**Kick-off: six-wheeled planetary rover prototype**

Our robotics laboratory needs a vehicle on which to test autonomous driving over Mars-like ground. It will work outdoors on dry sand, gravel and rock, in dust. We build one this year.

**Driving**
- Payload rating 90 kg; the computers and power equipment count towards it.
- Climb a 25 degree slope and a 500 mm step.
- Drive at 0.15 m/s or more.
- Free itself from loose sand in which turning wheels only dig in.
- Run 3.5 h on one charge from a 24 V supply, at an average of 290 W on loose soil.

**Size and mass**
- At most 1350 mm wide, 2400 mm long in any state and 2000 mm high, so that it fits our van standing up.
- At most 240 kg with its navigation equipment fitted, for the tail lift.

**Seeing and computing**
- A stereo pair of cameras at least 1.5 m above the ground and 450 mm apart, aimed without moving the rover.
- Room for our four 6U VME processor boards, 160 mm deep (IEC 60297), with cooling.
- A magnetic compass, kept clear of motors and heavy currents.

**Safety and charging**
- A button on the rover and a radio command must each stop all motion and hold the rover on the slope. The computers stay on.
- It charges from 230 V through an IEC 60320 C14 inlet, and can't drive while plugged in.

**Cost**
Parts and shop work should stay within 180,000 euros. There is no budget for tooling that only pays over a series.

Processes and suppliers are open. Please come back with a layout, the load cases behind it and a list of what has to be tested.

---

**1. What slope, step and sand ask**

I size at the limits: 240 + 90 = 330 kg, or 3.24 kN.
- Slope: 3.24 kN × sin 25° = 1.37 kN, or 228 N per wheel. At a radius of 0.212 m that is 48 N m.
- Step: an estimated 105 N m per wheel for a short time, still to be tested.
- Frame: if the middle wheels hang free, one end axle carries half the weight, 1.6 kN.

**2. Wheels that leave no belly to ground on**

Each wheel is a 400 mm drum with a cone 404 mm long that tapers inward to 144 mm. The necks of a pair end 108 mm apart, so a rock under an axle nearly always meets a driven surface. Narrow steered wheels lose: they expose the frame between them and need four more drives. The rover therefore turns by skidding. Sixteen grousers 11.5 mm high grip the sand. They are straight on the middle drums and slanted 18 degrees on the end drums.

**3. A frame that folds and walks**

A rigid frame would lift wheels off at a 500 mm step. Two links hinge on the middle axle instead, each 24 degrees down and 16 up, which moves the outer pivots 470 mm vertically. Each end platform also rolls 30 degrees either way.

For loose sand, each end axle hangs on a driven lever 203 mm long that swings from 44 degrees inward to 70 outward. The axle moves 332 mm fore and aft while the other wheels stand braked and push. Spinning wheels alone can't do this. A slide would, but its long guides would lie open to the dust.

**4. Drive and batteries inside the wheel**

The spindle doesn't turn, so cables leave through it without slip rings.
- Motor: 0.17 N m × 614 × 0.6 = 62.6 N m, taken as 62 rated, and 140 N m peak, against 48 and 105.
- Speed: 5000 / 614 = 8.1 rpm, or 0.18 m/s.
- Brake: 0.25 N m × 614 = 153 N m, against 48.

An 80 × 100 bearing in the neck and a double-row 40 × 52 one under the cover carry the weight. The drive flange slides on a key, so the gearbox passes torque only. The ribbed cover takes that torque to the rim.

Two lithium iron phosphate blocks ride in each wheel. That puts 12 × 1.2 = 14 kg at axle height and keeps it off the trays. Lead blocks of that size would cost less, but weigh 12 × 1.35 = 16 kg more and leave too thin a margin for the 3.5 h run.

**5. A shell that can run bare on rock**

Cone, drum, rim ring and grousers are bare titanium grade 2; cone and drum are 2 mm thick. Cone, drum and grousers hold about 1400 cm³ per wheel. In steel the six wheels would weigh 28 kg more and take the rover from about 198 to 226 kg, which keeps to the limit, but not to the budget of 205. Aluminium is lighter, but too soft for rock. Grousers are folded to an inside radius of 2.5 thicknesses, the least for this grade.

**6. Holding the mast between two moving links**

A mast fixed to one link would take all its tilt. Here a ring on the central column is joined by a rod to each link, which keeps the mast on their bisector. The same rods hold the middle body against its wheels: 2 × 150 N m at 128 mm above the axle is 300 / 0.128 / 2 = 1.2 kN each.

Each link runs in two PTFE composite bushes, 66 mm apart. A blocked wheel's estimated 876 N m puts 13.3 kN on each, or 22 MPa over 80 × 7.5 mm, against 250. The link is a 70 × 40 × 3 steel tube. With 1.6 kN acting 600 mm beyond the cheeks it sees about 85 MPa, and the blocked wheel's 876 N m adds up to 107 sideways: 192 in all, against a yield of 235, in the plain tube. At the sleeves' 24 mm holes its strength isn't shown: bare, the tube would see about 110 + 153 = 263 there, which is over the yield. Before release I have to work out what the welded sleeves and the cheeks take of that, also with the lower axle's extra load on the slope, and thicken the tube's wall if it isn't enough. Steel also keeps its strength at the welded flange and sleeves, where hardened aluminium would lose it.

**7. The walking drive**

A 150 W gear motor turns a size 40 strain wave set: 4.85 N m × 160 × 0.65 = 504 N m at 8 degrees/s. Its peak is 730 N m, and the set bears 841. The rear lever needs an estimated 485 N m on the slope, taken at 215 kg and the load. A 230 mm lever would raise that to 550, beyond the rating, so 203 stays. Two 6012 bearings carry the lever shaft. Limit switches trip 1 degree past each end of the range.

**8. One charge, one stop circuit**

Six strings give 12 × 12.8 V × 9 Ah = 1382 Wh. The run takes 290 W × 3.5 h = 1015 Wh, or 73 %.

Stop button, radio receiver, charger and the switch under the inlet's flap each drop one latching safety relay. It opens the drive contactor and a separate run rail, which alone releases the brakes and enables the motor bridges. No motor can feed that rail back, so the brakes close downhill too. The computers have a converter of their own, which stays on.

**9. Head, computers and cables**

The fixed mast puts the cameras about 1.69 m up, between the two height limits, so it needs no hinge. A bought pan-tilt unit aims them, 544 mm apart. The rear rack holds the VME boards and three fans with filter mats; the front case holds power and controls. The compass stands on the bar of the mast's stand, high above the servo cages.

Three cables leave each wheel through its spindle. At each end wheel they lie in an open coil of 270 mm about the lever's pivot; drawn tight they need 243.

**10. Making one rover**

- Spun: wheel cones, covers and motor cans. Six cones share their formers, and their skirts are turned to 395.6 for the drum's 396 bore.
- Laser cut, and folded or rolled where needed: drums, grousers, cages, case, rack and panels.
- Milled from plate: levers, cheeks, centre plate, balance ring, sides of the walking drive.
- Turned: spindles, hubs, shafts, roll pins.
- Sawn from stock and drilled: posts, rails, mast, camera bar.
- Bought: motors, reducers, bearings, batteries, pan-tilt unit, sensors, VME backplane, relays.

No part made for the rover is cast or moulded, since a mould would serve one vehicle.

**11. Assembly**

1. Weld the drums to the rim rings, rivet them to the cones, rivet on the grousers.
2. Bolt the middle spindles to the centre plate; add cheeks, links, column, balance ring and rods.
3. Build each platform with its walking drive and tray, and bolt it to its link.
4. Add deck, mast and head.
5. On each spindle fit the neck ring, tube and drive, then shell, battery pack, hub and cover, plugging in the wheel's cables on the way. Bolt case and rack to the trays.
6. Lay the rest of the harness and prove the stop circuit before the first drive.

**12. Service**

- A battery pack comes out from the open end of the wheel, after the cover, drive flange and hub.
- The cover has 56 screws and the cap one more. I accept that, because charging doesn't need it off.
- Breakers for each battery string reset from outside.
- The fans' filter mats come out with the fan panel and its fans.

**13. Check against the brief**

- Payload 90 kg: met by calculation on level ground, with the load taken on top of a fully equipped rover: an end axle's 1.6 kN × 0.203 m = 325 N m is within the levers' 500, and about 110 MPa within the links' 235. With a wheel blocked the links' strength isn't shown yet, see section 6; on the slope the payload hangs on the levers, see below. Case and rack fill both trays, so further instruments go inside or are strapped over them.
- Mass 240 kg: met on paper. The budget is 205 kg, and the parts add up to about 198. Lead batteries would bring them to about 215, 5 % over it.
- Width 1350: met, 1220 on level ground. Length 2400: met, 2180 with both levers stretched. Height 2000: met, about 1760 standing on all six wheels.
- Speed: met, 0.18 m/s at rated motor speed against 0.15.
- Slope: to be tested. The wheels need 48 of 62 N m on firm ground, which leaves 14 for the drag of loose sand. The levers need 485 of 500 N m at 215 kg, which leaves 3 %. At the parts' 198 kg it is 485 × 288 / 305 = 458 at best, since the lighter batteries ride in the wheels, and at the full 240 kg it would be about 525, above the rating. So on the slope their brakes must hold them, good for 0.25 × 23 × 160 = 920 N m.
- Step: to be tested. Links and levers together give about 650 mm of travel.
- Freeing itself from sand: to be tested.
- 3.5 h at 290 W and 24 V: to be tested. The lithium iron phosphate blocks yield nearly all of their 1382 Wh, of which the run takes 73 %. Lead blocks of that size hold 12 × 12 V × 9 Ah = 1296 Wh and give less than that at this rate, so their 78 % would be a thin margin. The lithium blocks cost more and have their own charger. They are fit for two in series and for 15 A, against a sixth of the 75 A that the controller allows, 12.5 A.
- Cameras: met, 1.69 m up against 1.5 and 544 mm apart against 450. VME boards and C14 inlet: met, with four 6U places 160 mm deep in the rack and an IEC 60320 C14 inlet in the case's side. Cooling through the filter mats, and the error of the compass: to be tested. Out beside the deck the compass would have the left servo cage about 145 mm from its centre, which isn't clear of heavy currents. On the bar of the mast's stand it is about 300 mm above the cages, with brass screws in it and in the bar.
- Stop and hold: met in the circuit, to be proved on the slope. The brakes hold 153 N m at each wheel against 48, and 920 at each lever against 525.
- Charging lock: met in the circuit, to be proved on a dead socket. The charger acts only under mains, so a sprung flap covers the inlet as well. Closed, it lies 16 − 4 = 12 mm in front of the inlet, where no plug has room. Any plug holds it open, and its switch then drops the relay.
- Dust: lip seals, sealed bearings, cable seals and the fans' filter mats are in place, but the vents through which the wheels breathe have only gauze; to be tested. If dust gets through, they need a filter membrane. The bushes of links and balance ring and the rod ends have no seals in the model yet, and need wipers or boots. Clogged gauze would trap the hydrogen of charging lead; the lithium blocks give off none as they charge.
- Cost: not costed. Six like wheel drives, catalogue reducers and the absence of moulds serve it.

**14. Next**

1. Work out the links' strength at the sleeves' holes, see section 6, and add wipers or boots to the open bushes and rod ends.
2. Cost the parts and the shop work against the 180,000 euros.
3. Prove the stop circuit and the charging lock, then run the other tests of section 13.

design.py (build123d, millimetres) builds the pieces and their assembly, and ends with product, the parts list, where each made piece names the folder of its shop programs. Its other words: bodies: what moves as one, the first standing still; joins: how the copies of a body hold; joints: a tree, each at 0 in the pose drawn; stops: copies that meet at the end of a range; loops: pins that close a linkage; couples: gears, screws, belts and cables; rolls: how it runs on the floor; cables: drawn only; order: each copy with the way it comes from, and how far; show: about six seconds of the product at work; along: threaded on before the wire is fixed; yearly: how many are made in a year; spec: the ratings, loads, sizes and flows of such a product; drives: what moves each axis; tools: tool points with their payload. Part 1 of 6:

FILE: design.py
"""Six-wheeled Mars rover demonstrator: hinged frame, two walking levers, stereo mast."""
from functools import partial
from math import acos, asin, atan2, copysign, cos, degrees, hypot, radians, sin, tan

from build123d import *


PITCH = {2.5: 0.45, 3: 0.5, 4: 0.7, 5: 0.8, 6: 1, 8: 1.25, 10: 1.5, 12: 1.75}  # ISO 261, coarse
CLEAR = {2.5: 2.9, 3: 3.4, 4: 4.5, 5: 5.5, 6: 6.6, 8: 9, 10: 11, 12: 13.5}  # ISO 273, medium
CLINCH = {3: (4.2, 6.3, 1.5), 4: (5.4, 7.9, 2)}  # self-clinching nuts: hole, body, height
GRIP_SHIM = 0.15  # diamond-coated, friction 0.5
SUNK = 2.24  # ISO 10642: head across, in diameters
PLAY = 0.05  # comes off each pilot
NIP = 0.03  # comes off each bearing seat: N7
LEAD = -0.5  # lead-in chamfer, as a corner of an Outline
UP, DOWN = (Align.CENTER, Align.CENTER, Align.MIN), (Align.CENTER, Align.CENTER, Align.MAX)


# ---------------------------------------------------------------- features
class Outline(BaseSketchObject):
    """A closed outline through corners (x, y); a third number rounds the corner, or chamfers it if negative."""

    def __init__(self, *corners, mode=Mode.ADD):
        spots, runs = [Vector(c[0], c[1]) for c in corners], []
        for k, corner in enumerate(corners):
            size, here = corner[2] if len(corner) > 2 else 0, spots[k]
            back, on = (spots[k - 1] - here).normalized(), (spots[(k + 1) % len(spots)] - here).normalized()
            half = acos(max(-1, min(1, back.dot(on)))) / 2
            reach = size / tan(half) if size > 0 else -size
            crown = here + (back + on).normalized() * (size / sin(half) - size) if size > 0 else None
            runs.append((here + back * reach, crown, here + on * reach))
        edges, last = [], runs[-1][2]
        for start, crown, end in runs:
            for a, middle, b in ((last, None, start), (start, crown, end)):
                if (b - a).length > 1e-6:
                    edges.append(Edge.make_line(a, b) if middle is None else Edge.make_three_point_arc(a, middle, b))
            last = end
        face = Face(Wire(edges))
        super().__init__(face if face.normal_at().Z > 0 else -face, align=None, mode=mode)


def wall(line, t, r):
    """Corners of a sheet t thick that lies to the left of line; its bends have the inside radius r."""
    ways = [(Vector(b) - Vector(a)).normalized() for a, b in zip(line, line[1:])]
    near, far = [], []
    for spot, before, after in zip(line, ways[:1] + ways, ways + ways[-1:]):
        turn = before.cross(after).Z
        other = Vector(spot) + Vector(-before.Y - after.Y, before.X + after.X) * (t / (1 + before.dot(after)))
        outer, inner = (r + t, r) if turn > 1e-6 else (r, r + t) if turn < -1e-6 else (0, 0)
        near.append((*spot, outer))
        far.append((other.X, other.Y, inner))
    return near + far[::-1]


def turned(*corners, mode=Mode.ADD):
    """Revolves corners (radius, z) about z."""
    with BuildSketch(Plane.XZ) as section:
        Outline(*corners)
    revolve(section.sketch, axis=Axis.Z, mode=mode)


def folded(line, t, length, plane=Plane.YZ, bend=1):
    """Sheet folded to a line in that plane, and running square to it about the origin; bend is the inside radius, in thicknesses."""
    with BuildSketch(plane) as section:
        Outline(*wall(line, t, bend * t))
    extrude(section.sketch, amount=length / 2, both=True)


def block(x, y, z, mode=Mode.ADD):
    """A box between the limits x, y and z."""
    with Locations((sum(x) / 2, sum(y) / 2, sum(z) / 2)):
        Box(abs(x[1] - x[0]), abs(y[1] - y[0]), abs(z[1] - z[0]), mode=mode)


def rod(d, z0, z1, places=(Pos(),), mode=Mode.ADD):
    """Round bars from z0 to z1 at the places."""
    with Locations(*[at * Pos(0, 0, min(z0, z1)) for at in places]):
        Cylinder(d / 2, abs(z1 - z0), align=UP, mode=mode)


def drilled(places, d, depth):
    rod(d, 1, -depth, places, Mode.SUBTRACT)


def bored(d, mouth, floor, at=Pos()):
    """A seat along z, with its lead-in."""
    rod(d, mouth, floor, [at], Mode.SUBTRACT)
    with Locations(at * Pos(0, 0, mouth) * FACING["+z" if mouth > floor else "-z"]):
        Cone(d / 2, d / 2 - LEAD, -LEAD, align=DOWN, mode=Mode.SUBTRACT)


def tapped(places, d, depth):
    """Blind threads; the core hole goes three pitches deeper."""
    drilled(places, d, depth)
    drilled(places, round(d - PITCH[d] + 0.01, 1), depth + 3 * PITCH[d])


def countersunk(places, d, depth):
    drilled(places, CLEAR[d], depth)
    with Locations(*places):
        Cone(d / 2, SUNK * d / 2, (SUNK - 1) * d / 2, align=DOWN, mode=Mode.SUBTRACT)


FACING = {"+z": Rot(0, 0, 0), "-z": Rot(0, 180, 0), "+x": Rot(0, 90, 0), "-x": Rot(0, -90, 0), "+y": Rot(-90, 0, 0), "-y": Rot(90, 0, 0)}


def grid(way, xs, ys, zs):
    """Places on a face that looks that way; each of xs, ys, zs is a number or several."""
    xs, ys, zs = ([v] if isinstance(v, (int, float)) else v for v in (xs, ys, zs))
    return [Pos(x, y, z) * FACING[way] for x in xs for y in ys for z in zs]


def circle(pcd, count, z, way="+z", start=0):
    return [Rot(0, 0, start + k * 360 / count) * Pos(pcd / 2, 0, z) * FACING[way] for k in range(count)]


def pm(v, about=0):
    return (about - v, about + v)


def row(count, pitch, about=0):
    return [about + (k - (count - 1) / 2) * pitch for k in range(count)]


def lifted(places, by):
    return [at * Pos(0, 0, by) for at in places]


def within(frame, places):
    return [frame * at for at in places]


# ---------------------------------------------------------------- wheel: z runs outward from the rover's middle plane
HALF_WIDTH = 610
DRUM_R, NECK_R, SHELL_T, SHELL_BEND = 200, 72, 2, 6
NECK_Z, KINK_Z, RIM_Z, RIM_T = 54, 458, 546, 8
SEAM_Z, SKIRT_END, BUTT_GAP = (460, 465), 470, 0.4  # the drum laps over the cone's skirt: its edge, and the row of rivets
SKIRT_R, SKIRT_STOCK = DRUM_R - SHELL_T - 0.2, 0.5  # spun oversize by its stock, which covers the 0.8 that spinning strays on the diameter, and turned to size
DRUM_END = RIM_Z + 3  # over the rim ring's pilot, which rounds the drum and centres the ring for welding
CONE = degrees(atan2(SKIRT_R + SKIRT_STOCK - NECK_R, KINK_Z - NECK_Z))
GROUSERS, GROUSER_H, CONE_GROUSER_T, DRUM_GROUSER_T, CHEVRON = 16, 11.5, 2, 2.5, 18  # the corner of a drum grouser bears 860 N; peak traction is 660 N
GROUSER_FOOT = (-5.5, 14)  # across, from the line of rivets
GROUSER_BEND = 2.5  # inside radius, in thicknesses: the least for titanium grade 2 to ASTM B265
DRUM_GROUSER_STOCK = 3  # on the leg, so that it lies on the brake's die; milled off after folding
CONE_GROUSER_L, CONE_GROUSER_AT, DRUM_GROUSER_L = 396, 222, 84  # AT: its middle, along the cone from the neck
CONE_RIVETS, DRUM_RIVETS, RIB_RIVETS = row(7, 61), row(4, 19, -1), row(4, 38)
RIM_OD, RIM_ID, RIM_PCD = 406, 372, 386
COVER_T, COVER_R, COVER_FOOT_R, COVER_FLAT_R, COVER_TOP = 1.5, 201, 186, 40, 597
COVER_RIM = RIM_Z + RIM_T + COVER_T
DISH = degrees(atan2(COVER_TOP - COVER_RIM, COVER_FOOT_R - COVER_FLAT_R))
RIBS, RIB_L, RIB_T, RIB_H, RIB_CROWN, RIB_ROOT, RIB_W, RIB_GAUGE = 8, 142, 1, 5.5, 6, 12.4, 30, 22.4
VENT_D, VENTS, GAUZE = 8, (40, 55), (30, 14, 0.3)  # under each hollow rib: the wheel breathes through them as it warms and cools
HUB_D, HUB_BOSS_D, HUB_PCD, HUB_RING_D, HUB_RING_T, CAP_Z, CAP_D = 74, 44, 62, 76, 3, 605, 28
COVER_SHIM_T = 1  # packed from 0.5 to 1.5, until the wheel has no end float
HUB_END, STEM_D, STEM_Z, DRIVE_FLANGE_T, HUB_LIP_D = CAP_Z - 0.6, 31, 543, 4, 48  # the cap stands clear, so that the gearbox takes no end load
HUB_FACE = COVER_TOP - COVER_T - COVER_SHIM_T - DRIVE_FLANGE_T
NECK_BOSS_D, NECK_OD, NECK_PCD, NECK_FACE, SEAL_Z = 108, 130, 120, 48.5, 51
PLATE_T, PILOT_L, FLANGE_D, FLANGE_T, FLANGE_PCD = 20, 4, 124, 8, 104
JOURNAL_D, SPINDLE_BORE, SPIGOT_Z, TUBE_D, TUBE_BORE, SPINDLE_END = 80, 60, (80, 140), 80, 74, 549
NOSE_FACE, TUBE_SEAT = SPINDLE_END + 3, TUBE_BORE + 0.4  # both ends of the tube are honed to size
SHOULDER_Z, GUARD_END, NECK_BEARING_Z, HUB_BEARING_Z = 19.5, 45, 63, 578.5
BIG_BEARING, HUB_BEARING, SEAL = (80, 100, 10), (40, 52, 10), (80, 95, 8)  # 61816, 3808 and DIN 3760 sizes
CIRCLIPS = {80: (76.5, 2.5), 60: (57, 2), 50: (47, 2), 40: (37.5, 1.75)}  # DIN 471: groove, thickness
GEARBOX_D, GEARBOX_L, GEARBOX_Z, GEARBOX_PILOT, GEARBOX_PCD = 72, 125, 535, 45, 58
OUTPUT_D, OUTPUT_END, WHEEL_KEY, WHEEL_KEY_Z = 19, 596, (6, 50), 569  # DIN 6885 A 6 x 6 x 50, 130 MPa at peak torque
MOTOR_D, MOTOR_L, BRAKE_D, BRAKE_L, ENCODER_D, ENCODER_L, PLUG = 54, 110, 46, 25, 40, 20, (12, 10)  # PLUG passes the cable ways
MOTOR_Z = GEARBOX_Z - GEARBOX_L - MOTOR_L
BATTERY, LEAD_HOLE_Z = (151, 94, 65), 228  # 12.8 V 9 Ah block
CARRIER, CARRIER_PCD, NOSE_BOSS_D, CRADLE_GAUGE = (88, 116, 8), 62, 45, (136, 96)  # the two plates that make a pack of the batteries
BATTERY_Z = NOSE_FACE + CARRIER[2] / 2 - CRADLE_GAUGE[0] / 2
CRADLE_T, CRADLE_W, CRADLE_TAB, STRAP_T, STRAP_W, STRAP_GAUGE = 3, 132, 18, 1.5, 30, 118
CRADLE_END, FOAM_T, FOAM_GAP, FUSE = BATTERY[0] / 2 + 2 * CRADLE_T, 6, 4, (44, 16, 12)  # foam is squeezed by a third
HUB_KEYWAY = OUTPUT_D / 2 + 2.8  # DIN 6885
GROMMETS = {"Spindle grommet": (12, 8, 3.6), "Can grommet": (16, 12, 3), "Hatch grommet": (20, 15, 2), "Cage grommet": (50, 42, 2)}  # hole, bore, grip
FLANGE_Z = PLATE_T / 2 + FLANGE_T

FLANGE_SCREWS = circle(FLANGE_PCD, 6, FLANGE_Z, start=15)
NECK_SCREWS = circle(NECK_PCD, 8, NECK_Z + SHELL_T)
TUBE_SCREWS = [at for z in pm(20, sum(SPIGOT_Z) / 2) for at in circle(TUBE_D, 4, z, "+x", 45)]
RIM_SCREWS = circle(RIM_PCD, RIBS, COVER_RIM, start=180 / RIBS)
RIM_SMALL_SCREWS = [Rot(0, 0, k * 72 / RIBS) * at for at in RIM_SCREWS for k in (1, 2, 3, 4)]
HUB_SCREWS = circle(HUB_PCD, 2 * RIBS, COVER_TOP + HUB_RING_T, start=90 / RIBS)
NOSE_SCREWS = circle(TUBE_D, 4, SPINDLE_END - 6.5, "+x", 45)
LEAD_HOLE = grid("+y", 0, TUBE_D / 2, LEAD_HOLE_Z)
GEARBOX_SCREWS = circle(GEARBOX_PCD, 4, GEARBOX_Z + 10)
STRAP_SCREWS = grid("+z", 0, pm(STRAP_GAUGE / 2), CRADLE_T + STRAP_T)
CRADLES = [Rot(0, 0, a) * Pos(CARRIER[0] / 2, 0, BATTERY_Z) * FACING["+x"] for a in (0, 180)]
BATTERIES = [at * Pos(0, 0, CRADLE_T) * Rot(0, 0, a) for at, a in zip(CRADLES, (0, 180))]  # both stand with their poles up
CRADLE_SCREWS = grid("+z", pm(CRADLE_GAUGE[0] / 2), pm(CRADLE_GAUGE[1] / 2), CRADLE_T)
CARRIER_SCREWS = circle(CARRIER_PCD, 4, CARRIER[2], start=22.5)
SEAM_RIVETS = circle(2 * DRUM_R, 2 * GROUSERS, SEAM_Z[1], "+x", 100 / GROUSERS)
RIB_PLACES = [Rot(0, 0, k * 360 / RIBS) * Pos((COVER_FLAT_R + COVER_FOOT_R) / 2, 0, (COVER_TOP + COVER_RIM) / 2) * Rot(0, DISH, 0) for k in range(RIBS)]
RIB_HOLES = grid("+z", RIB_RIVETS, pm(RIB_GAUGE / 2), RIB_T)


def drum_shift(hand):
    """Degrees round the drum from a slanted grouser's middle to its end."""
    return hand * degrees(DRUM_GROUSER_L / 2 * sin(radians(CHEVRON)) / DRUM_R)


def drum_places(hand):
    return [Rot(0, 0, k * 360 / GROUSERS + drum_shift(hand)) * Pos(DRUM_R, 0, (KINK_Z + RIM_Z) / 2) * Rot(0, 90, hand * CHEVRON) for k in range(GROUSERS)]


def cone_turn(hand):
    return Rot(0, 0, 2 * drum_shift(hand))


def cone_places():
    return [Rot(0, 0, k * 360 / GROUSERS) * Pos(NECK_R, 0, NECK_Z) * Rot(0, 90 + CONE, 0) * Pos(-CONE_GROUSER_AT, 0, 0) for k in range(GROUSERS)]


def tread_tip(hand):
    """Radius and angle of the first grouser's outermost corner."""
    tips = [(drum_places(hand)[0] * Pos(x, GROUSER_FOOT[1], GROUSER_H)).position for x in pm(DRUM_GROUSER_L / 2)]
    return max((hypot(tip.X, tip.Y), degrees(atan2(tip.Y, tip.X))) for tip in tips)


def groove(d, z, way=1):
    """Corners of the DIN 471 groove for a circlip that bears at z and lies that way from it."""
    root, t = CIRCLIPS[d]
    lo, hi = sorted((z, z + way * (t + 0.15)))
    return [(d / 2, lo), (root / 2, lo), (root / 2, hi), (d / 2, hi)]


CONE_LINE = [(NECK_BOSS_D / 2 + 0.1, NECK_Z), (NECK_R, NECK_Z), (SKIRT_R + SKIRT_STOCK, KINK_Z), (SKIRT_R + SKIRT_STOCK, SKIRT_END)]
SKIRT_LINE = [(SKIRT_R + LEAD, SKIRT_END), (SKIRT_R, SKIRT_END + LEAD), (SKIRT_R, KINK_Z - 5)]
COVER_LINE = [(COVER_R, COVER_RIM), (COVER_FOOT_R, COVER_RIM), (COVER_FLAT_R, COVER_TOP), (HUB_BOSS_D / 2 + 0.1, COVER_TOP)]


def spun_cone():
    with BuildPart() as cone:
        turned(*wall(CONE_LINE, SHELL_T, SHELL_BEND))
    return cone.part


def make_wheel_cone():
    with BuildPart() as cone:
        add(spun_cone())
        turned(*SKIRT_LINE, (DRUM_R, SKIRT_LINE[-1][1]), (DRUM_R, SKIRT_END), mode=Mode.SUBTRACT)
        drilled(NECK_SCREWS, CLEAR[4], SHELL_T + 1)
        drilled([at * Pos(x, 0, 0) for at in cone_places() for x in CONE_RIVETS] + lifted(SEAM_RIVETS, -SHELL_T), 3.1, SHELL_T + 1)
    return cone.part


def wheel_drum(hand):
    """Rolled from a strip; its butt is TIG welded and lies midway between two rivets of the seam."""
    with BuildPart() as drum:
        with BuildSketch(Plane.XY.offset(SEAM_Z[0])):
            Circle(DRUM_R)
            Circle(DRUM_R - SHELL_T, mode=Mode.SUBTRACT)
            with Locations(Rot(0, 0, drum_butt(hand)) * Pos(DRUM_R, 0)):
                Rectangle(4 * SHELL_T, BUTT_GAP, mode=Mode.SUBTRACT)
        extrude(amount=DRUM_END - SEAM_Z[0])
        drilled([at * Pos(x, 0, 0) for at in drum_places(hand) for x in DRUM_RIVETS] + within(cone_turn(hand), SEAM_RIVETS), 3.1, SHELL_T + 1)
    return drum.part


def drum_butt(hand):
    return 2 * drum_shift(hand) + 190 / GROUSERS


def make_straight_drum():
    return wheel_drum(0)


def make_right_hand_drum():
    return wheel_drum(1)


def make_left_hand_drum():
    return wheel_drum(-1)


def grouser(length, t, rivets, stock=0):
    with BuildPart() as strip:
        folded([(GROUSER_FOOT[0], 0), (GROUSER_FOOT[1], 0), (GROUSER_FOOT[1], GROUSER_H + stock)], t, length, bend=GROUSER_BEND)
        drilled(grid("+z", rivets, 0, t), 3.1, t)
    return strip.part


def make_cone_grouser():
    return grouser(CONE_GROUSER_L, CONE_GROUSER_T, CONE_RIVETS)


def drum_grouser_blank():
    return grouser(DRUM_GROUSER_L, DRUM_GROUSER_T, DRUM_RIVETS, DRUM_GROUSER_STOCK)


def make_drum_grouser():
    return grouser(DRUM_GROUSER_L, DRUM_GROUSER_T, DRUM_RIVETS)


def rim_blank():
    return ring(RIM_ID, RIM_OD, RIM_Z, RIM_Z + RIM_T)


def make_rim_ring():
    with BuildPart() as ring:
        turned((RIM_ID / 2, RIM_Z), (SKIRT_R, RIM_Z, LEAD), (SKIRT_R, DRUM_END), (RIM_OD / 2, DRUM_END), (RIM_OD / 2, RIM_Z + RIM_T), (RIM_ID / 2, RIM_Z + RIM_T))
        drilled(RIM_SCREWS, 5, RIM_T + COVER_T)
        drilled(RIM_SMALL_SCREWS, 3, RIM_T + COVER_T)
    return ring.part


def make_wheel_cover():
    with BuildPart() as cover:
        turned(*wall(COVER_LINE, COVER_T, 2 * COVER_T))
        drilled(RIM_SCREWS, CLEAR[5], COVER_T + 0.5)
        drilled(lifted(HUB_SCREWS, -HUB_RING_T), CLEAR[4], COVER_T + 0.5)
        drilled(RIM_SMALL_SCREWS, CLEAR[3], COVER_T + 0.5)
        drilled([rib * at for rib in RIB_PLACES for at in RIB_HOLES], 2.6, RIB_T + COVER_T + 1)
        drilled([rib * Pos(x, 0, 0) for rib in RIB_PLACES for x in VENTS], VENT_D, COVER_T + 1)
    return cover.part


def make_vent_gauze():
    with BuildPart() as gauze:
        with Locations((sum(VENTS) / 2, 0, -COVER_T - 0.03)):
            Box(*GAUZE, align=DOWN)
    return gauze.part


def make_cover_rib():
    half = [(RIB_CROWN / 2, RIB_H), (RIB_ROOT / 2, 0), (RIB_W / 2, 0)]
    with BuildPart() as rib:
        folded([(-y, z) for y, z in half[::-1]] + half, RIB_T, RIB_L)
        drilled(RIB_HOLES, 2.6, RIB_T)
    return rib.part


def make_neck_ring():  # stays on the spindle when the wheel comes off
    end, lip = NECK_BEARING_Z + BIG_BEARING[2] + 1, JOURNAL_D / 2 + 0.75  # the lip is the gap seal
    seat = (BIG_BEARING[1] - NIP) / 2
    with BuildPart() as ring:
        turned((lip, NECK_FACE), (NECK_OD / 2, NECK_FACE, LEAD), (NECK_OD / 2, NECK_Z, LEAD), (NECK_BOSS_D / 2, NECK_Z), (NECK_BOSS_D / 2, end, -1),
               (seat, end, LEAD), (seat, NECK_BEARING_Z), (SEAL[1] / 2, NECK_BEARING_Z, LEAD), (SEAL[1] / 2, SEAL_Z), (lip, SEAL_Z))
        drilled(lifted(NECK_SCREWS, -SHELL_T), 4, NECK_Z - NECK_FACE)
    return ring.part


def make_spindle():
    face, r, shoulder, spigot = PLATE_T / 2, JOURNAL_D / 2, JOURNAL_D / 2 + 2, (TUBE_SEAT - PLAY) / 2
    with BuildPart() as spindle:
        turned((SPINDLE_BORE / 2, face - PILOT_L), (r - PLAY / 2, face - PILOT_L, LEAD), (r - PLAY / 2, face), (FLANGE_D / 2, face, LEAD), (FLANGE_D / 2, FLANGE_Z, LEAD),
               (shoulder, FLANGE_Z), (shoulder, SHOULDER_Z), (r, SHOULDER_Z), *groove(JOURNAL_D, GUARD_END), *groove(JOURNAL_D, NECK_BEARING_Z + BIG_BEARING[2]),
               (r, SPIGOT_Z[0], -1), (spigot, SPIGOT_Z[0]), (spigot, SPIGOT_Z[1], -1), (SPINDLE_BORE / 2, SPIGOT_Z[1]))
        countersunk(FLANGE_SCREWS, 8, FLANGE_T)
        drilled(TUBE_SCREWS, 5, (TUBE_D - SPINDLE_BORE) / 2 + 1)
    return spindle.part


def make_spindle_tube():
    with BuildPart() as tube:
        rod(TUBE_D, SPIGOT_Z[0], SPINDLE_END)
        rod(TUBE_BORE, SPIGOT_Z[0], SPINDLE_END, mode=Mode.SUBTRACT)
        rod(TUBE_SEAT, SPIGOT_Z[0], SPIGOT_Z[1] + 2, mode=Mode.SUBTRACT)
        rod(TUBE_SEAT, GEARBOX_Z - 2, SPINDLE_END, mode=Mode.SUBTRACT)
        drilled(TUBE_SCREWS, 5.2, 5)  # close: these screws carry the torque in shear
        drilled(NOSE_SCREWS, 6.2, 5)
        drilled(LEAD_HOLE, GROMMETS["Spindle grommet"][0], 10)
    return tube.part


def make_spindle_nose():
    r, face, bore, end = (TUBE_SEAT - PLAY) / 2, GEARBOX_Z + GRIP_SHIM, STEM_D / 2 + 0.5, HUB_BEARING_Z + HUB_BEARING[2]
    with BuildPart() as nose:
        turned((GEARBOX_PILOT / 2, face, LEAD), (r, face, LEAD), (r, SPINDLE_END), (TUBE_D / 2, SPINDLE_END), (TUBE_D / 2, NOSE_FACE, LEAD), (NOSE_BOSS_D / 2, NOSE_FACE), (NOSE_BOSS_D / 2, HUB_BEARING_Z, LEAD),
               (HUB_BEARING[0] / 2, HUB_BEARING_Z), (HUB_BEARING[0] / 2, end, LEAD), (bore, end), (bore, GEARBOX_Z + 3.5), (GEARBOX_PILOT / 2, GEARBOX_Z + 3.5))
        drilled(GEARBOX_SCREWS, CLEAR[5], 10)
        rod(10, 0, 8, GEARBOX_SCREWS, Mode.SUBTRACT)
        drilled(NOSE_SCREWS, 6, TUBE_D / 2 - bore + 1)
        tapped(lifted(CARRIER_SCREWS, NOSE_FACE - CARRIER[2]), 5, 10)
    return nose.part


def make_hub():  # its double-row bearing lies right under the cover and takes the wheel's load
    start, floor, bore = HUB_BEARING_Z - 4, HUB_BEARING_Z + HUB_BEARING[2], (HUB_BEARING[1] - NIP) / 2
    with BuildPart() as hub:
        turned((bore, start, LEAD), (HUB_D / 2, start, LEAD), (HUB_D / 2, HUB_FACE, LEAD), (HUB_LIP_D / 2, HUB_FACE), (HUB_LIP_D / 2, floor), (bore, floor))
        drilled(lifted(HUB_SCREWS, HUB_FACE - COVER_TOP - HUB_RING_T), 4, HUB_FACE - start)
    return hub.part


def make_drive_flange():  # slides on the gearbox's key, and passes torque only; under the cover
    seat, pilot = HUB_FACE + DRIVE_FLANGE_T, (HUB_LIP_D - PLAY) / 2
    with BuildPart() as flange:
        turned((OUTPUT_D / 2, STEM_Z, LEAD), (STEM_D / 2, STEM_Z, LEAD), (STEM_D / 2, HUB_FACE - 1.5), (pilot, HUB_FACE - 1.5, LEAD), (pilot, HUB_FACE), (HUB_D / 2, HUB_FACE, LEAD), (HUB_D / 2, seat, LEAD),
               (HUB_BOSS_D / 2, seat), (HUB_BOSS_D / 2, HUB_END, -1.5), (OUTPUT_D / 2, HUB_END, LEAD))
        block((0, HUB_KEYWAY), pm(WHEEL_KEY[0] / 2), (STEM_Z, HUB_END), Mode.SUBTRACT)  # DIN 6885 keyway
        drilled(HUB_SCREWS, CLEAR[4], COVER_TOP + HUB_RING_T - HUB_FACE)
    return flange.part


def drilled_ring(bore, outside, z, t, screws, d):
    with BuildPart() as ring:
        rod(outside, z, z + t)
        rod(bore, z, z + t, mode=Mode.SUBTRACT)
        drilled(screws, CLEAR[d], screws[0].position.Z - z)
    return ring.part


def make_hub_ring():
    return drilled_ring(HUB_BOSS_D + 0.4, HUB_RING_D, COVER_TOP, HUB_RING_T, HUB_SCREWS, 4)


def make_cover_shim():
    return drilled_ring(HUB_BOSS_D + 0.4, HUB_D, COVER_TOP - COVER_T - COVER_SHIM_T, COVER_SHIM_T, HUB_SCREWS, 4)


def make_gearbox_shim():
    return drilled_ring(GEARBOX_PILOT + 0.5, GEARBOX_D - 2, GEARBOX_Z, GRIP_SHIM, GEARBOX_SCREWS, 5)


def make_centre_cap():
    spigot = OUTPUT_D / 2 - 0.1
    with BuildPart() as cap:
        turned((0, OUTPUT_END), (spigot, OUTPUT_END, LEAD), (spigot, CAP_Z), (CAP_D / 2, CAP_Z), (CAP_D / 2, HALF_WIDTH, -1.5), (0, HALF_WIDTH))
        countersunk([Pos(0, 0, HALF_WIDTH)], 5, HALF_WIDTH - OUTPUT_END)
    return cap.part


def carrier(bore):
    """What both plates of the battery pack share."""
    with BuildSketch() as outline:
        RectangleRounded(*CARRIER[:2], 3)
        Circle(bore / 2, mode=Mode.SUBTRACT)
    extrude(outline.sketch, amount=CARRIER[2])
    tapped([at for way, side in (("+x", 1), ("-x", -1)) for at in grid(way, side * CARRIER[0] / 2, pm(CRADLE_GAUGE[1] / 2), CARRIER[2] / 2)], 4, 10.5)


def make_carrier_plate():  # screwed to the spindle's nose from the open end of the wheel
    with BuildPart() as plate:
        carrier(NOSE_BOSS_D + 0.4)
        drilled(CARRIER_SCREWS, CLEAR[5], CARRIER[2])
    return plate.part


def make_carrier_ring():  # slides on the spindle's tube
    with BuildPart() as ring:
        carrier(TUBE_D + 0.6)
        drilled(circle(TUBE_D, 4, CARRIER[2], start=45), 14, CARRIER[2])  # pass the heads of the nose's screws
    return ring.part


def make_battery_cradle():
    with BuildPart() as cradle:
        folded([(-CRADLE_END, CRADLE_TAB), (-CRADLE_END, 0), (CRADLE_END, 0), (CRADLE_END, CRADLE_TAB)], CRADLE_T, CRADLE_W, Plane.XZ)
        with BuildSketch():
            with GridLocations(80, 60, 2, 2):
                RectangleRounded(40, 34, 6)
        extrude(amount=CRADLE_T, mode=Mode.SUBTRACT)
        countersunk(CRADLE_SCREWS, 4, CRADLE_T)
        drilled(STRAP_SCREWS, CLINCH[4][0], STRAP_T + CRADLE_T)
    return cradle.part


def make_battery_strap():
    half = [(BATTERY[1] / 2 + 0.4, BATTERY[2] + FOAM_GAP), (BATTERY[1] / 2 + 0.4, 0), (CRADLE_W / 2, 0)]
    with BuildPart() as strap:
        folded([(-y, z) for y, z in half[::-1]] + half, STRAP_T, STRAP_W)
        drilled(grid("+z", 0, pm(STRAP_GAUGE / 2), STRAP_T), CLEAR[4], STRAP_T)
    return strap.part


def make_battery_pad():
    with BuildPart() as pad:
        Box(STRAP_W, BATTERY[1] - 10, FOAM_T, align=UP)
    return pad.part


def make_string_fuse():
    with BuildPart() as holder:
        block(pm(FUSE[0] / 2), (CARRIER[1] / 2 - FUSE[1], CARRIER[1] / 2), (CARRIER[2], CARRIER[2] + FUSE[2]))
        fillet(holder.edges().filter_by(Axis.Y), 2)
        keyed_plug(grid("+y", 0, CARRIER[1] / 2, CARRIER[2] + FUSE[2] / 2))
    return holder.part


def make_axle_guard():
    face, inner = PLATE_T / 2, FLANGE_D / 2 + 0.3
    with BuildPart() as guard:
        turned((inner, face), (inner + 4, face), (inner + 4, GUARD_END, 19), (JOURNAL_D / 2 + 0.1, GUARD_END), (JOURNAL_D / 2 + 0.1, GUARD_END - 8, LEAD), (50, GUARD_END - 8), (inner, GUARD_END - 20))
    return guard.part


def keyed_plug(places, length=PLUG[1]):
    """Sockets with their keys, and the plugs in them."""
    rod(PLUG[0] - 2, -1, length, places)
    with Locations(*[at * Pos(PLUG[0] / 2 - 1.5, 0, 0) for at in places]):
        Box(2, 2, length / 2, align=UP)


# the wheel drive is sold as one unit
def make_wheel_gearbox():
    start, r = GEARBOX_Z - GEARBOX_L, GEARBOX_D / 2
    with BuildPart() as housing:
        turned((8, start), (r, start, -1), (r, GEARBOX_Z, -1), ((GEARBOX_PILOT - PLAY) / 2, GEARBOX_Z), ((GEARBOX_PILOT - PLAY) / 2, GEARBOX_Z + 3, LEAD),
               (OUTPUT_D / 2 + 0.05, GEARBOX_Z + 3), (OUTPUT_D / 2 + 0.05, GEARBOX_Z - 30), (r - 6, GEARBOX_Z - 30), (r - 6, start + 12), (8, start + 12))
        tapped(lifted(GEARBOX_SCREWS, -10), 5, 12)
    return housing.part


def make_wheel_planet_carrier():
    start = GEARBOX_Z - GEARBOX_L + 13
    with BuildPart() as carrier:
        rod(OUTPUT_D - PLAY, start, OUTPUT_END)
        for k in range(3):  # the three rows
            rod(GEARBOX_D - 13, start + 28 * k, start + 28 * k + 25.9)
        rod(12.2, start, start + 14, mode=Mode.SUBTRACT)
        keyseat(OUTPUT_D, WHEEL_KEY, WHEEL_KEY_Z)
        tapped([Pos(0, 0, OUTPUT_END)], 5, 13)
    return carrier.part


def make_wheel_motor():
    with BuildPart() as stator:
        turned((4.05, MOTOR_Z), (MOTOR_D / 2, MOTOR_Z, -1), (MOTOR_D / 2, MOTOR_Z + MOTOR_L), (4.05, MOTOR_Z + MOTOR_L), (4.05, MOTOR_Z + MOTOR_L - 10),
               (17, MOTOR_Z + MOTOR_L - 10), (17, MOTOR_Z + 14), (4.05, MOTOR_Z + 14))
    return stator.part


def make_wheel_armature():
    with BuildPart() as rotor:
        rod(8, MOTOR_Z - BRAKE_L - 12, MOTOR_Z + MOTOR_L + 26)
        rod(33, MOTOR_Z + 30, MOTOR_Z + MOTOR_L - 12)
        rod(20, MOTOR_Z + 14.1, MOTOR_Z + 30)  # commutator
        rod(12, MOTOR_Z + MOTOR_L + 13, MOTOR_Z + MOTOR_L + 26)  # sun pinion
        rod(34, MOTOR_Z - 4.5, MOTOR_Z - 0.5)  # brake disc
        rod(30, MOTOR_Z - BRAKE_L - 9, MOTOR_Z - BRAKE_L - 8)  # code disc
    return rotor.part


def make_wheel_brake():
    with BuildPart() as brake:
        turned((5, MOTOR_Z - BRAKE_L), (BRAKE_D / 2, MOTOR_Z - BRAKE_L, LEAD), (BRAKE_D / 2, MOTOR_Z), (18, MOTOR_Z), (18, MOTOR_Z - 5), (5, MOTOR_Z - 5))
    return brake.part


def make_wheel_encoder():
    top = MOTOR_Z - BRAKE_L
    with BuildPart() as encoder:
        turned((0, top - ENCODER_L), (ENCODER_D / 2, top - ENCODER_L, 2), (ENCODER_D / 2, top), (17, top), (17, top - 15), (0, top - 15))
        keyed_plug(grid("-z", 0, 0, top - ENCODER_L))
    return encoder.part


TERMINALS = [(BATTERY[0] / 2 - 14, BATTERY[1] / 2 + 4, z) for z in pm(20, BATTERY[2] / 2)]


def make_battery():
    with BuildPart() as battery:
        Box(*BATTERY, align=UP)
        fillet(battery.edges().filter_by(Axis.X), 2)
        with Locations(*[(x, y - 2, z) for x, y, z in TERMINALS]):
            Box(10, 4, 6.3)
    return battery.part


# ---------------------------------------------------------------- frame: x runs outward from the middle axle, y up, z across
PITCH_RANGE, ROLL_RANGE, WALK_RANGE = (-24, 16), 30, (-44, 70)  # each link down and up; each platform; the lever from plumb
LEAN, DROOP = 2, 4
CABLE_BORE, CABLE_ANGLES, CABLE_LANES = 16, (30, 150), [(7, 0, 2), (3.5, -2.5, -4), (3.5, 2.5, -4)]  # lanes: cable, aside, z
TONGUE_W, TONGUE_TOP, STOP_R, STOP_ANGLE, SHOE = 48, 90, 104, -46, (44, 25)  # the shoe ends a link's rise
BUFFER, BUFFER_PLATE_T, BUFFER_GAUGE, BUFFER_AT = (44, 36, 12), 4, 24, 28  # AT: from the end of the link's tube; a hanging end presses it with 4.1 kN, 2.8 MPa
CHEEK_R, CHEEK_T, LINK_W, LINK_H, LINK_WALL, LINK_SLOPE, LINK_L = 60, 12, 40, 70, 3, 21, 298
# a link only rocks, so it runs in two flanged bushes, 66 apart: a blocked wheel's 876 N m press each with 13.3 kN, 22 MPa of the 250 that it bears
PITCH_BUSH, BUSH_FLANGE, THRUST_T = (80.1, 85, 10), (100, 2.5), 1  # bore, seat, length; outside, thickness; its DIN 988 washer
BUSH_FACES_Z = (LINK_W / 2 + CHEEK_T - 2 * PLAY, GUARD_END - THRUST_T - 2 * PLAY)  # in the inner and in the outer cheek
LINK_BOLTS, SLEEVE_D = [(162, 128), (235, 148)], 24
LINK_DOWEL, LINK_COLLAR = (10.5, 16, 38), (24, 3)  # bore, outside, length; its collar; they take 24 kN in shear
STOP_PIN = (STOP_R * cos(radians(STOP_ANGLE)), STOP_R * sin(radians(STOP_ANGLE)))
CHEEK_FALL = 20  # the two edges that leave the eye
CHEEK_PEAK, CHEEK_HEEL = CHEEK_R / tan(radians(45 - CHEEK_FALL / 2)), -CHEEK_R * tan(radians(45 - CHEEK_FALL / 2))
CHEEK_OUTLINE = [(-CHEEK_R, CHEEK_HEEL, CHEEK_R), (84, CHEEK_HEEL - (84 + CHEEK_R) * tan(radians(CHEEK_FALL)), 20), (135, 5, 30), (232, 38, 10), (274, 130, 10), (248, 165, 10), (146, 146, 12),
                 (102, CHEEK_PEAK - (102 + CHEEK_R) * tan(radians(CHEEK_FALL)), 14), (-CHEEK_R, CHEEK_PEAK, CHEEK_R)]
CHEEK_RELIEF = [(-70, -110), (42, -110), (66, -30, 10), (66, 70), (-70, 70)]  # room for the other link's inner cheek
CHEEK_POCKETS = [[(128, 20, 6), (214, 48, 6), (163, 116, 6)], [(229, 48, 6), (262, 126, 6), (176, 120, 6)]]
ROLL_X, ROLL_Y, LINK_FLANGE_T, ROLL_FLANGE_D, ROLL_FLANGE_T, ROLL_PCD = 428, 235, 10, 108, 10, 90
ROLL_BEARING, ROLL_BEARING_Z, ROLL_HOUSING, ROLL_HOUSING_Z = (40, 68, 21), (17.5, 88), (80, 96), (12, 128)  # 3008: 21 kN static, against 11.4 with a wheel blocked
ROLL_POT, LEVER_POT, POT_GRIP, POT_RIBS_L = (25, 62, 12), (45, 66, 14), 0.08, 3  # bore, outside, length; its crush ribs stand proud, at the far end of the bore
PEG_D, PEG_L = 3, 7  # a pointed peg clocks each rotor, and is 3 deep in its hole before the ribs grip; a set screw clocks each case
POT_D = ROLL_POT[1]
HORN, HORN_NOSE_W, HORN_STEP, EAR_R, EAR_W = (64, 38, 28), 24, 8, 78, 22  # the roll stop
COLUMN_D, FOOT_D, FOOT_W, FOOT_Z, COLUMN_TOP, COLUMN_BOLT_Z = 50, 72, 52, (64, 98), 200, 77
RING_D, RING_TOP, BUSH, ARM_R, ARM_T, ARM_W, BALL_SLEEVE = 72, 138, (50, 55, 40), 68, 15, 22, 30  # the rods pull within the length of the bush
RING_POT, RING_POT_Z, TETHER = (50, 66, 14), 144, (12, 0.4)  # it rides on the column, and a spring tether turns its case
BALL_Z = FOOT_Z[1] + ARM_T + BALL_SLEEVE / 2
YOKE, YOKE_Z, WEB_T, FLOOR_Z, FLOOR_T = (90, 146), (175, 215), 15, 296, 4
WEB_SCREWS_X, FOOT_SCREWS_X = (-80, 20), (130, 185)
WEB_Y = (YOKE[1] + WEB_T) / 2

ROLL_SCREWS = circle(ROLL_PCD, 4, -LINK_FLANGE_T, "-z", 45)
HORN_PLACE = Pos(0, -ROLL_HOUSING[1] / 2, 0) * FACING["+y"]
HORN_SCREWS = grid("-z", pm(24), (-22, -40), -HORN[2])
COLUMN_BOLTS = grid("-y", pm(12), -FOOT_W / 2, COLUMN_BOLT_Z)
YOKE_SCREWS = circle(30, 4, YOKE_Z[1], start=45)
WEB_BOLTS = grid("+y", pm(30), WEB_T / 2, sum(YOKE_Z) / 2)
ALONG_LINK = Pos(ROLL_X - LINK_FLANGE_T, ROLL_Y) * Rot(0, 0, LINK_SLOPE)
BUFFER_PLACES = {"droop": Rot(0, 0, PITCH_RANGE[0]) * ALONG_LINK * Pos(BUFFER_AT - LINK_L, -LINK_H / 2 - BUFFER[2], 0) * FACING["+y"],
                 "rise": Rot(0, 0, STOP_ANGLE + PITCH_RANGE[1]) * Pos(STOP_R, SHOE[1] / 2 + BUFFER[2], 0) * FACING["-y"]}
BUFFER_SCREWS = grid("+z", pm(BUFFER_GAUGE / 2), 0, BUFFER_PLATE_T)
TETHER_SCREW = grid("+x", RING_D / 2 + TETHER[1], 0, RING_TOP - 8)
ROLL_POT_SCREW = grid("+y", 0, ROLL_HOUSING[1] / 2, ROLL_HOUSING_Z[1] - ROLL_POT[2] / 2)


def polar(r, angle, aside=0):
    """The point r along a ray at that angle, and aside of it to the left."""
    a = radians(angle)
    return (r * cos(a) - aside * sin(a), r * sin(a) + aside * cos(a))


def spindle_seat(centre, outer_r):
    """Pilot bore, threads and cable ways for a left and a right spindle."""
    for face in pm(PLATE_T / 2):
        bored(JOURNAL_D, face, 0, centre)
    drilled(within(centre, circle(FLANGE_PCD, 12, PLATE_T / 2, start=15)), 8, PLATE_T)
    drilled([centre * Rot(0, 0, a) * Pos(outer_r, 0, 0) * FACING["+x"] for a in CABLE_ANGLES], CABLE_BORE, outer_r - JOURNAL_D / 2 + 3)


def make_centre_plate():  # a horn on each side carries the two buffers of a link
    def on_seat(name, x, size):
        return (*tuple((BUFFER_PLACES[name] * Pos(x, 0, 0)).position)[:2], size)
    r, half_l = FLANGE_D / 2, BUFFER[0] / 2
    half = [(r, -r, 40), on_seat("rise", -half_l - 12, 7), on_seat("rise", half_l + 4, 4), (226, -10, 5), on_seat("droop", half_l + 2, 2), on_seat("droop", -half_l - 6, 7), (*polar(90, CABLE_ANGLES[0], -16), 10),
            (*polar(r, CABLE_ANGLES[0], -16), 7), (*polar(r, CABLE_ANGLES[0], 32), 7), (TONGUE_W / 2, r + 4, 7), (TONGUE_W / 2, TONGUE_TOP, 3)]
    with BuildPart() as plate:
        with BuildSketch():
            Outline(*half, *[(-x, y, size) for x, y, size in half[::-1]])
        extrude(amount=PLATE_T / 2, both=True)
        spindle_seat(Pos(), r)
        drilled(grid("+z", pm(12), COLUMN_BOLT_Z, PLATE_T / 2), CLEAR[8], PLATE_T)
        tapped([Rot(0, a, 0) * seat * at for a in (0, 180) for seat in BUFFER_PLACES.values() for at in lifted(BUFFER_SCREWS, -BUFFER_PLATE_T)], 5, 10)
    return plate.part


def make_stop_buffer():
    with BuildPart() as buffer:
        Box(*BUFFER, align=UP)
        fillet(buffer.edges().filter_by(Axis.Z), 3)
        drilled(BUFFER_SCREWS, CLEAR[5], BUFFER_PLATE_T)
        rod(9.5, 0, BUFFER[2], BUFFER_SCREWS, Mode.SUBTRACT)
    return buffer.part


def make_stop_shoe():  # clamped between the cheeks
    with BuildPart() as shoe:
        Box(*SHOE, LINK_W)
        drilled([Pos(0, 0, LINK_W / 2)], CLEAR[12], LINK_W)
    return shoe.part


def cheek(way, face, bush_face):
    """A cheek that lies against the link on the side way (1 or -1) and ends face from the middle plane."""
    look = "+z" if way > 0 else "-z"
    with BuildPart() as part:
        with BuildSketch(Plane.XY.offset(way * LINK_W / 2)):
            Outline(*CHEEK_OUTLINE)
        extrude(amount=way * (face - LINK_W / 2))
        with BuildSketch(Plane.XY.offset(way * face)):
            for corners in CHEEK_POCKETS:
                Outline(*corners)
        extrude(amount=-way * (face - LINK_W / 2 - 4), mode=Mode.SUBTRACT)
        rod(BUSH_FLANGE[0] + 1, way * face, way * (bush_face - BUSH_FLANGE[1]), mode=Mode.SUBTRACT)
        bored(PITCH_BUSH[1], way * (bush_face - BUSH_FLANGE[1]), 0)
        if face - CHEEK_T > LINK_W / 2:
            with BuildSketch(Plane.XY.offset(way * (face - CHEEK_T))):
                Outline(*CHEEK_RELIEF)
            extrude(amount=-way * face, mode=Mode.SUBTRACT)
        drilled([at for x, y in LINK_BOLTS for at in grid(look, x, y, way * face)], LINK_DOWEL[1], face)
        drilled(grid(look, *STOP_PIN, way * face), CLEAR[12] if way > 0 else 12, face)
    return part.part


def make_inner_cheek():
    return cheek(1, LINK_W / 2 + CHEEK_T, BUSH_FACES_Z[0])


def make_outer_cheek():
    return cheek(-1, GUARD_END, BUSH_FACES_Z[1])


def make_cable_seal():  # split; it grips the cables and keeps dust out
    with BuildPart() as seal:
        rod(CABLE_BORE + 1, -12, 0)
        for d, aside, z in CABLE_LANES:
            drilled([Pos(-z, aside)], d, 12)
    return seal.part


def make_pitch_bush():  # its flange's face is z = 0
    (bore, seat, length), (flange, t) = PITCH_BUSH, BUSH_FLANGE
    with BuildPart() as bush:
        turned((bore / 2, -length, LEAD), (seat / 2 + NIP, -length, LEAD), (seat / 2 + NIP, -t), (flange / 2, -t), (flange / 2, 0), (bore / 2, 0, 1.5))
    return bush.part


LINK_HOLES = [ALONG_LINK.inverse() * Pos(x, y, LINK_W / 2) for x, y in LINK_BOLTS]


def make_link_tube():
    with BuildPart() as tube:
        with BuildSketch(Plane.YZ.offset(-LINK_L)):
            RectangleRounded(LINK_H, LINK_W, 2 * LINK_WALL)
            RectangleRounded(LINK_H - 2 * LINK_WALL, LINK_W - 2 * LINK_WALL, LINK_WALL, mode=Mode.SUBTRACT)
        extrude(amount=LINK_L + LINK_H)
        split(bisect_by=Plane((0, 0, 0), z_dir=(*polar(1, -LINK_SLOPE), 0)), keep=Keep.BOTTOM)
        drilled(LINK_HOLES, SLEEVE_D, LINK_W)
    return tube.part


def make_link_sleeve():  # seats the dowels and keeps the bolt from crushing the tube; its chamfers take the weld
    bore, r = LINK_DOWEL[1] / 2, SLEEVE_D / 2 - 0.1
    with BuildPart() as sleeve:
        turned((bore, -LINK_W / 2), (r, -LINK_W / 2, -2), (r, LINK_W / 2, -2), (bore, LINK_W / 2))
    return sleeve.part


def make_link_dowel():  # hollow, round the bolt, through the cheek into the sleeve
    bore, r, length = LINK_DOWEL[0] / 2, (LINK_DOWEL[1] - 0.02) / 2, LINK_DOWEL[2]
    with BuildPart() as dowel:
        turned((bore, -length), (r, -length, -1), (r, 0), (LINK_COLLAR[0] / 2, 0), (LINK_COLLAR[0] / 2, LINK_COLLAR[1], LEAD), (bore, LINK_COLLAR[1]))
    return dowel.part


# the roll joint: z runs outward from the link's flange, y up
def make_link_flange():
    ear = [(*polar(r, ROLL_RANGE - 90, HORN_NOSE_W / 2 + aside), size) for r, aside, size in ((40, 0, 0), (EAR_R, 0, 2), (EAR_R, EAR_W, 5))] + [(ROLL_FLANGE_D / 2 - 4, 0, 0)]
    with BuildPart() as flange:
        with BuildSketch():
            Circle(ROLL_FLANGE_D / 2)
            for side in (1, -1):
                Outline(*[(side * x, y, size) for x, y, size in ear])
            Circle(12, mode=Mode.SUBTRACT)
        extrude(amount=-LINK_FLANGE_T)
        drilled(ROLL_SCREWS, CLEAR[8], LINK_FLANGE_T)
    return flange.part


def make_roll_horn():  # swings between the ears of the link's flange
    front = -ROLL_HOUSING_Z[0]
    half = [(HORN[0] / 2, front - HORN[1], 4), (HORN[0] / 2, front, 4), (HORN_NOSE_W / 2, front, 7), (HORN_NOSE_W / 2, LINK_FLANGE_T, 1)]
    with BuildPart() as horn:
        with BuildSketch():
            Outline(*half, *[(-x, y, size) for x, y, size in half[::-1]])
        extrude(amount=-HORN[2])
        block(pm(HORN[0]), (front, HORN[0]), (-HORN_STEP, 0), Mode.SUBTRACT)
        drilled(HORN_SCREWS, CLEAR[8], HORN[2])
    return horn.part


def peg_r(pot):
    return pot[0] / 2 + 3


def pot_rotor(pot):
    """Its peg points to -z."""
    free, tight, ribs = pot[0] / 2 + PLAY, (pot[0] - POT_GRIP) / 2, pot[2] - POT_RIBS_L
    with BuildPart() as rotor:
        turned((free, 0, LEAD), (pot[0] / 2 + 5.5, 0), (pot[0] / 2 + 5.5, pot[2]), (tight, pot[2]), (tight, ribs + 0.5), (free, ribs))
        rod(PEG_D - 0.1, 0.5 - PEG_L, 0, [Pos(peg_r(pot), 0, 0)])
        chamfer(rotor.edges().sort_by(Axis.Z)[0], 1)
    return rotor.part


def pot_case(pot, oversize, screw):
    """With a seat that draws in the tip of its set screw."""
    r = (pot[1] + oversize) / 2
    turned((pot[0] / 2 + 5.55, 0), (r, 0, LEAD), (r, pot[2], LEAD), (pot[0] / 2 + 5.55, pot[2]))
    drilled(screw, 4.1, 1)
    with Locations(*lifted(screw, -0.7)):
        Cone(2.05, 3.05, 1, align=UP, mode=Mode.SUBTRACT)


def screw_socket(places, d, depth):
    """Sockets for screwed plugs, IEC 61076-2 M8 and M12: the thread, and within it the insert with its keyway."""
    drilled(places, d, depth)
    rod(d - 4, -depth, -1, places)
    with Locations(*[at * Pos(d / 2 - 2, 0, 0) for at in places]):
        Box(1.6, 1.2, depth, align=DOWN, mode=Mode.SUBTRACT)


def screw_plug(d, depth, stem, grip_d, length):
    """Its thread points to -z from the socket's mouth; the stem passes the wall, and the grip stands outside it."""
    r, tail = d / 2, length - 8
    with BuildPart() as plug:
        turned((r - 1.9, -depth), (r, -depth, LEAD), (r, stem), (grip_d / 2, stem, LEAD), (grip_d / 2, tail, LEAD), (r, tail), (r - 1, length), (0, length), (0, -0.9), (r - 1.9, -0.9))
        block((r - 2.6, r - 1), pm(0.5), (1 - depth, 0))  # key
    return plug.part


def make_potentiometer_case():
    with BuildPart() as case:
        pot_case(ROLL_POT, POT_GRIP, grid("+y", 0, ROLL_POT[1] / 2, ROLL_POT[2] / 2))
        drilled(grid("+z", 0, 25, ROLL_POT[2]), 6, 3)
    return case.part


POT_SOCKET, POT_PLUG = grid("+x", LEVER_POT[1] / 2, 0, LEVER_POT[2] / 2), (8, 4, 12, 11, 33)  # thread, its length, stem, grip, length


def make_lever_potentiometer_case():  # slides in the motor mount
    with BuildPart() as case:
        pot_case(LEVER_POT, -2 * PLAY, grid("-x", -LEVER_POT[1] / 2, 0, LEVER_POT[2] / 2))
        screw_socket(POT_SOCKET, *POT_PLUG[:2])
    return case.part


def make_pitch_potentiometer_case():
    bore, outside, length = RING_POT
    (width, t), r, foot = TETHER, RING_D / 2, RING_TOP - 14 - RING_POT_Z
    with BuildPart() as case:
        turned((bore / 2 + 2.55, 0), (outside / 2, 0, LEAD), (outside / 2, length, LEAD), (bore / 2 + 2.55, length))
        block((outside / 2 - 2, r + t), pm(width / 2), (1, 1 + t))
        block((r, r + t), pm(width / 2), (foot, 1 + t))
        drilled(within(Pos(0, 0, -RING_POT_Z), TETHER_SCREW), CLEAR[4], t)
        keyed_plug(grid("-y", 0, -outside / 2, length / 2 + 1))
    return case.part

POT_COLLAR_SCREW = grid("+y", 0, RING_POT[0] / 2 + 5, RING_POT[2] + 4.5)


def make_pitch_potentiometer_rotor():  # a set screw in its collar locks it at zero
    r, length = (RING_POT[0] - PLAY - POT_GRIP) / 2, RING_POT[2]
    with BuildPart() as rotor:
        turned((r, 0), (RING_POT[0] / 2 + 2.5, 0), (RING_POT[0] / 2 + 2.5, length + 0.5), (RING_POT[0] / 2 + 5, length + 0.5), (RING_POT[0] / 2 + 5, length + 8.5), (r, length + 8.5))
        drilled(POT_COLLAR_SCREW, 4, 6)
    return rotor.part


def make_roll_pin():
    r, end = ROLL_BEARING[0] / 2, ROLL_BEARING_Z[1] + ROLL_BEARING[2]
    with BuildPart() as pin:
        turned((8, -5), (11.9, -5, LEAD), (11.9, 0), (ROLL_FLANGE_D / 2, 0, LEAD), (ROLL_FLANGE_D / 2, ROLL_FLANGE_T, LEAD), (r + 3, ROLL_FLANGE_T), (r + 3, ROLL_BEARING_Z[0]), (r, ROLL_BEARING_Z[0]),
               *groove(ROLL_BEARING[0], end), (r, end + 6, -1), (ROLL_POT[0] / 2, end + 6), (ROLL_POT[0] / 2, ROLL_HOUSING_Z[1], LEAD), (8, ROLL_HOUSING_Z[1]))
        drilled([Pos(peg_r(ROLL_POT), 0, end + 6)], PEG_D, PEG_L)
        drilled(lifted(ROLL_SCREWS, -LINK_FLANGE_T), 8, ROLL_FLANGE_T)
    return pin.part


def make_roll_spacer():
    z0, z1, r = ROLL_BEARING_Z[0] + ROLL_BEARING[2], ROLL_BEARING_Z[1], ROLL_BEARING[1] / 2 - 0.1
    with BuildPart() as spacer:
        turned((POT_D / 2, z0), (r, z0, LEAD), (r, z1, LEAD), (POT_D / 2, z1))
    return spacer.part


SIDE_SCREWS_X, SIDE_DOWEL_X, SIDE_SCREWS_Y = (482, 542), 512, pm(38)


def side_holes(xs):
    return [at for way, x in (("+x", 1), ("-x", -1)) for at in grid(way, x * ROLL_HOUSING[0] / 2, SIDE_SCREWS_Y, [v - ROLL_X for v in xs])]


def make_roll_housing():
    (z0, z1), r, clip, floor = ROLL_HOUSING_Z, ROLL_BEARING[1] / 2, ROLL_BEARING_Z[0], ROLL_BEARING_Z[1] + ROLL_BEARING[2]
    with BuildPart() as housing:
        block(pm(ROLL_HOUSING[0] / 2), pm(ROLL_HOUSING[1] / 2), ROLL_HOUSING_Z)
        turned((0, z0), (r + 0.5, z0), (r, z0 + 0.5), (r, clip - 2.65), (r + 1.5, clip - 2.65), (r + 1.5, clip), (r, clip), (r, floor),  # DIN 472 groove
               (POT_D / 2, floor), (POT_D / 2, z1 - 0.5), (POT_D / 2 + 0.5, z1), (0, z1), mode=Mode.SUBTRACT)
        tapped(side_holes(SIDE_SCREWS_X), 8, 18)
        drilled(side_holes([SIDE_DOWEL_X]), 6, 12)
        tapped(within(HORN_PLACE, lifted(HORN_SCREWS, -HORN[2])), 8, 14)
        drilled(ROLL_POT_SCREW, 4, (ROLL_HOUSING[1] - POT_D) / 2 + 1)
    return housing.part


# the column that halves the angle between the links: z up
def make_column():
    r = COLUMN_D / 2
    with BuildPart() as column:
        turned((0, FOOT_Z[0]), (FOOT_D / 2, FOOT_Z[0], -1), (FOOT_D / 2, FOOT_Z[1], -1), (r - PLAY / 2, FOOT_Z[1]),
               *[(min(x, r - PLAY / 2), z) for x, z in groove(COLUMN_D, FOOT_Z[1] + BUSH[2] + 0.1)], (r - PLAY / 2, COLUMN_TOP, -1), (0, COLUMN_TOP))
        block(pm(FOOT_D), pm(PLATE_T / 2 + PLAY), (0, TONGUE_TOP), Mode.SUBTRACT)
        for side in (1, -1):
            block(pm(FOOT_D), (side * FOOT_W / 2, side * FOOT_D), (0, TONGUE_TOP), Mode.SUBTRACT)
        drilled(COLUMN_BOLTS, CLEAR[8], FOOT_W / 2)
        drilled(COLUMN_BOLTS, 8, FOOT_W)
        tapped(lifted(YOKE_SCREWS, COLUMN_TOP - YOKE_Z[1]), 8, 18)
    return column.part
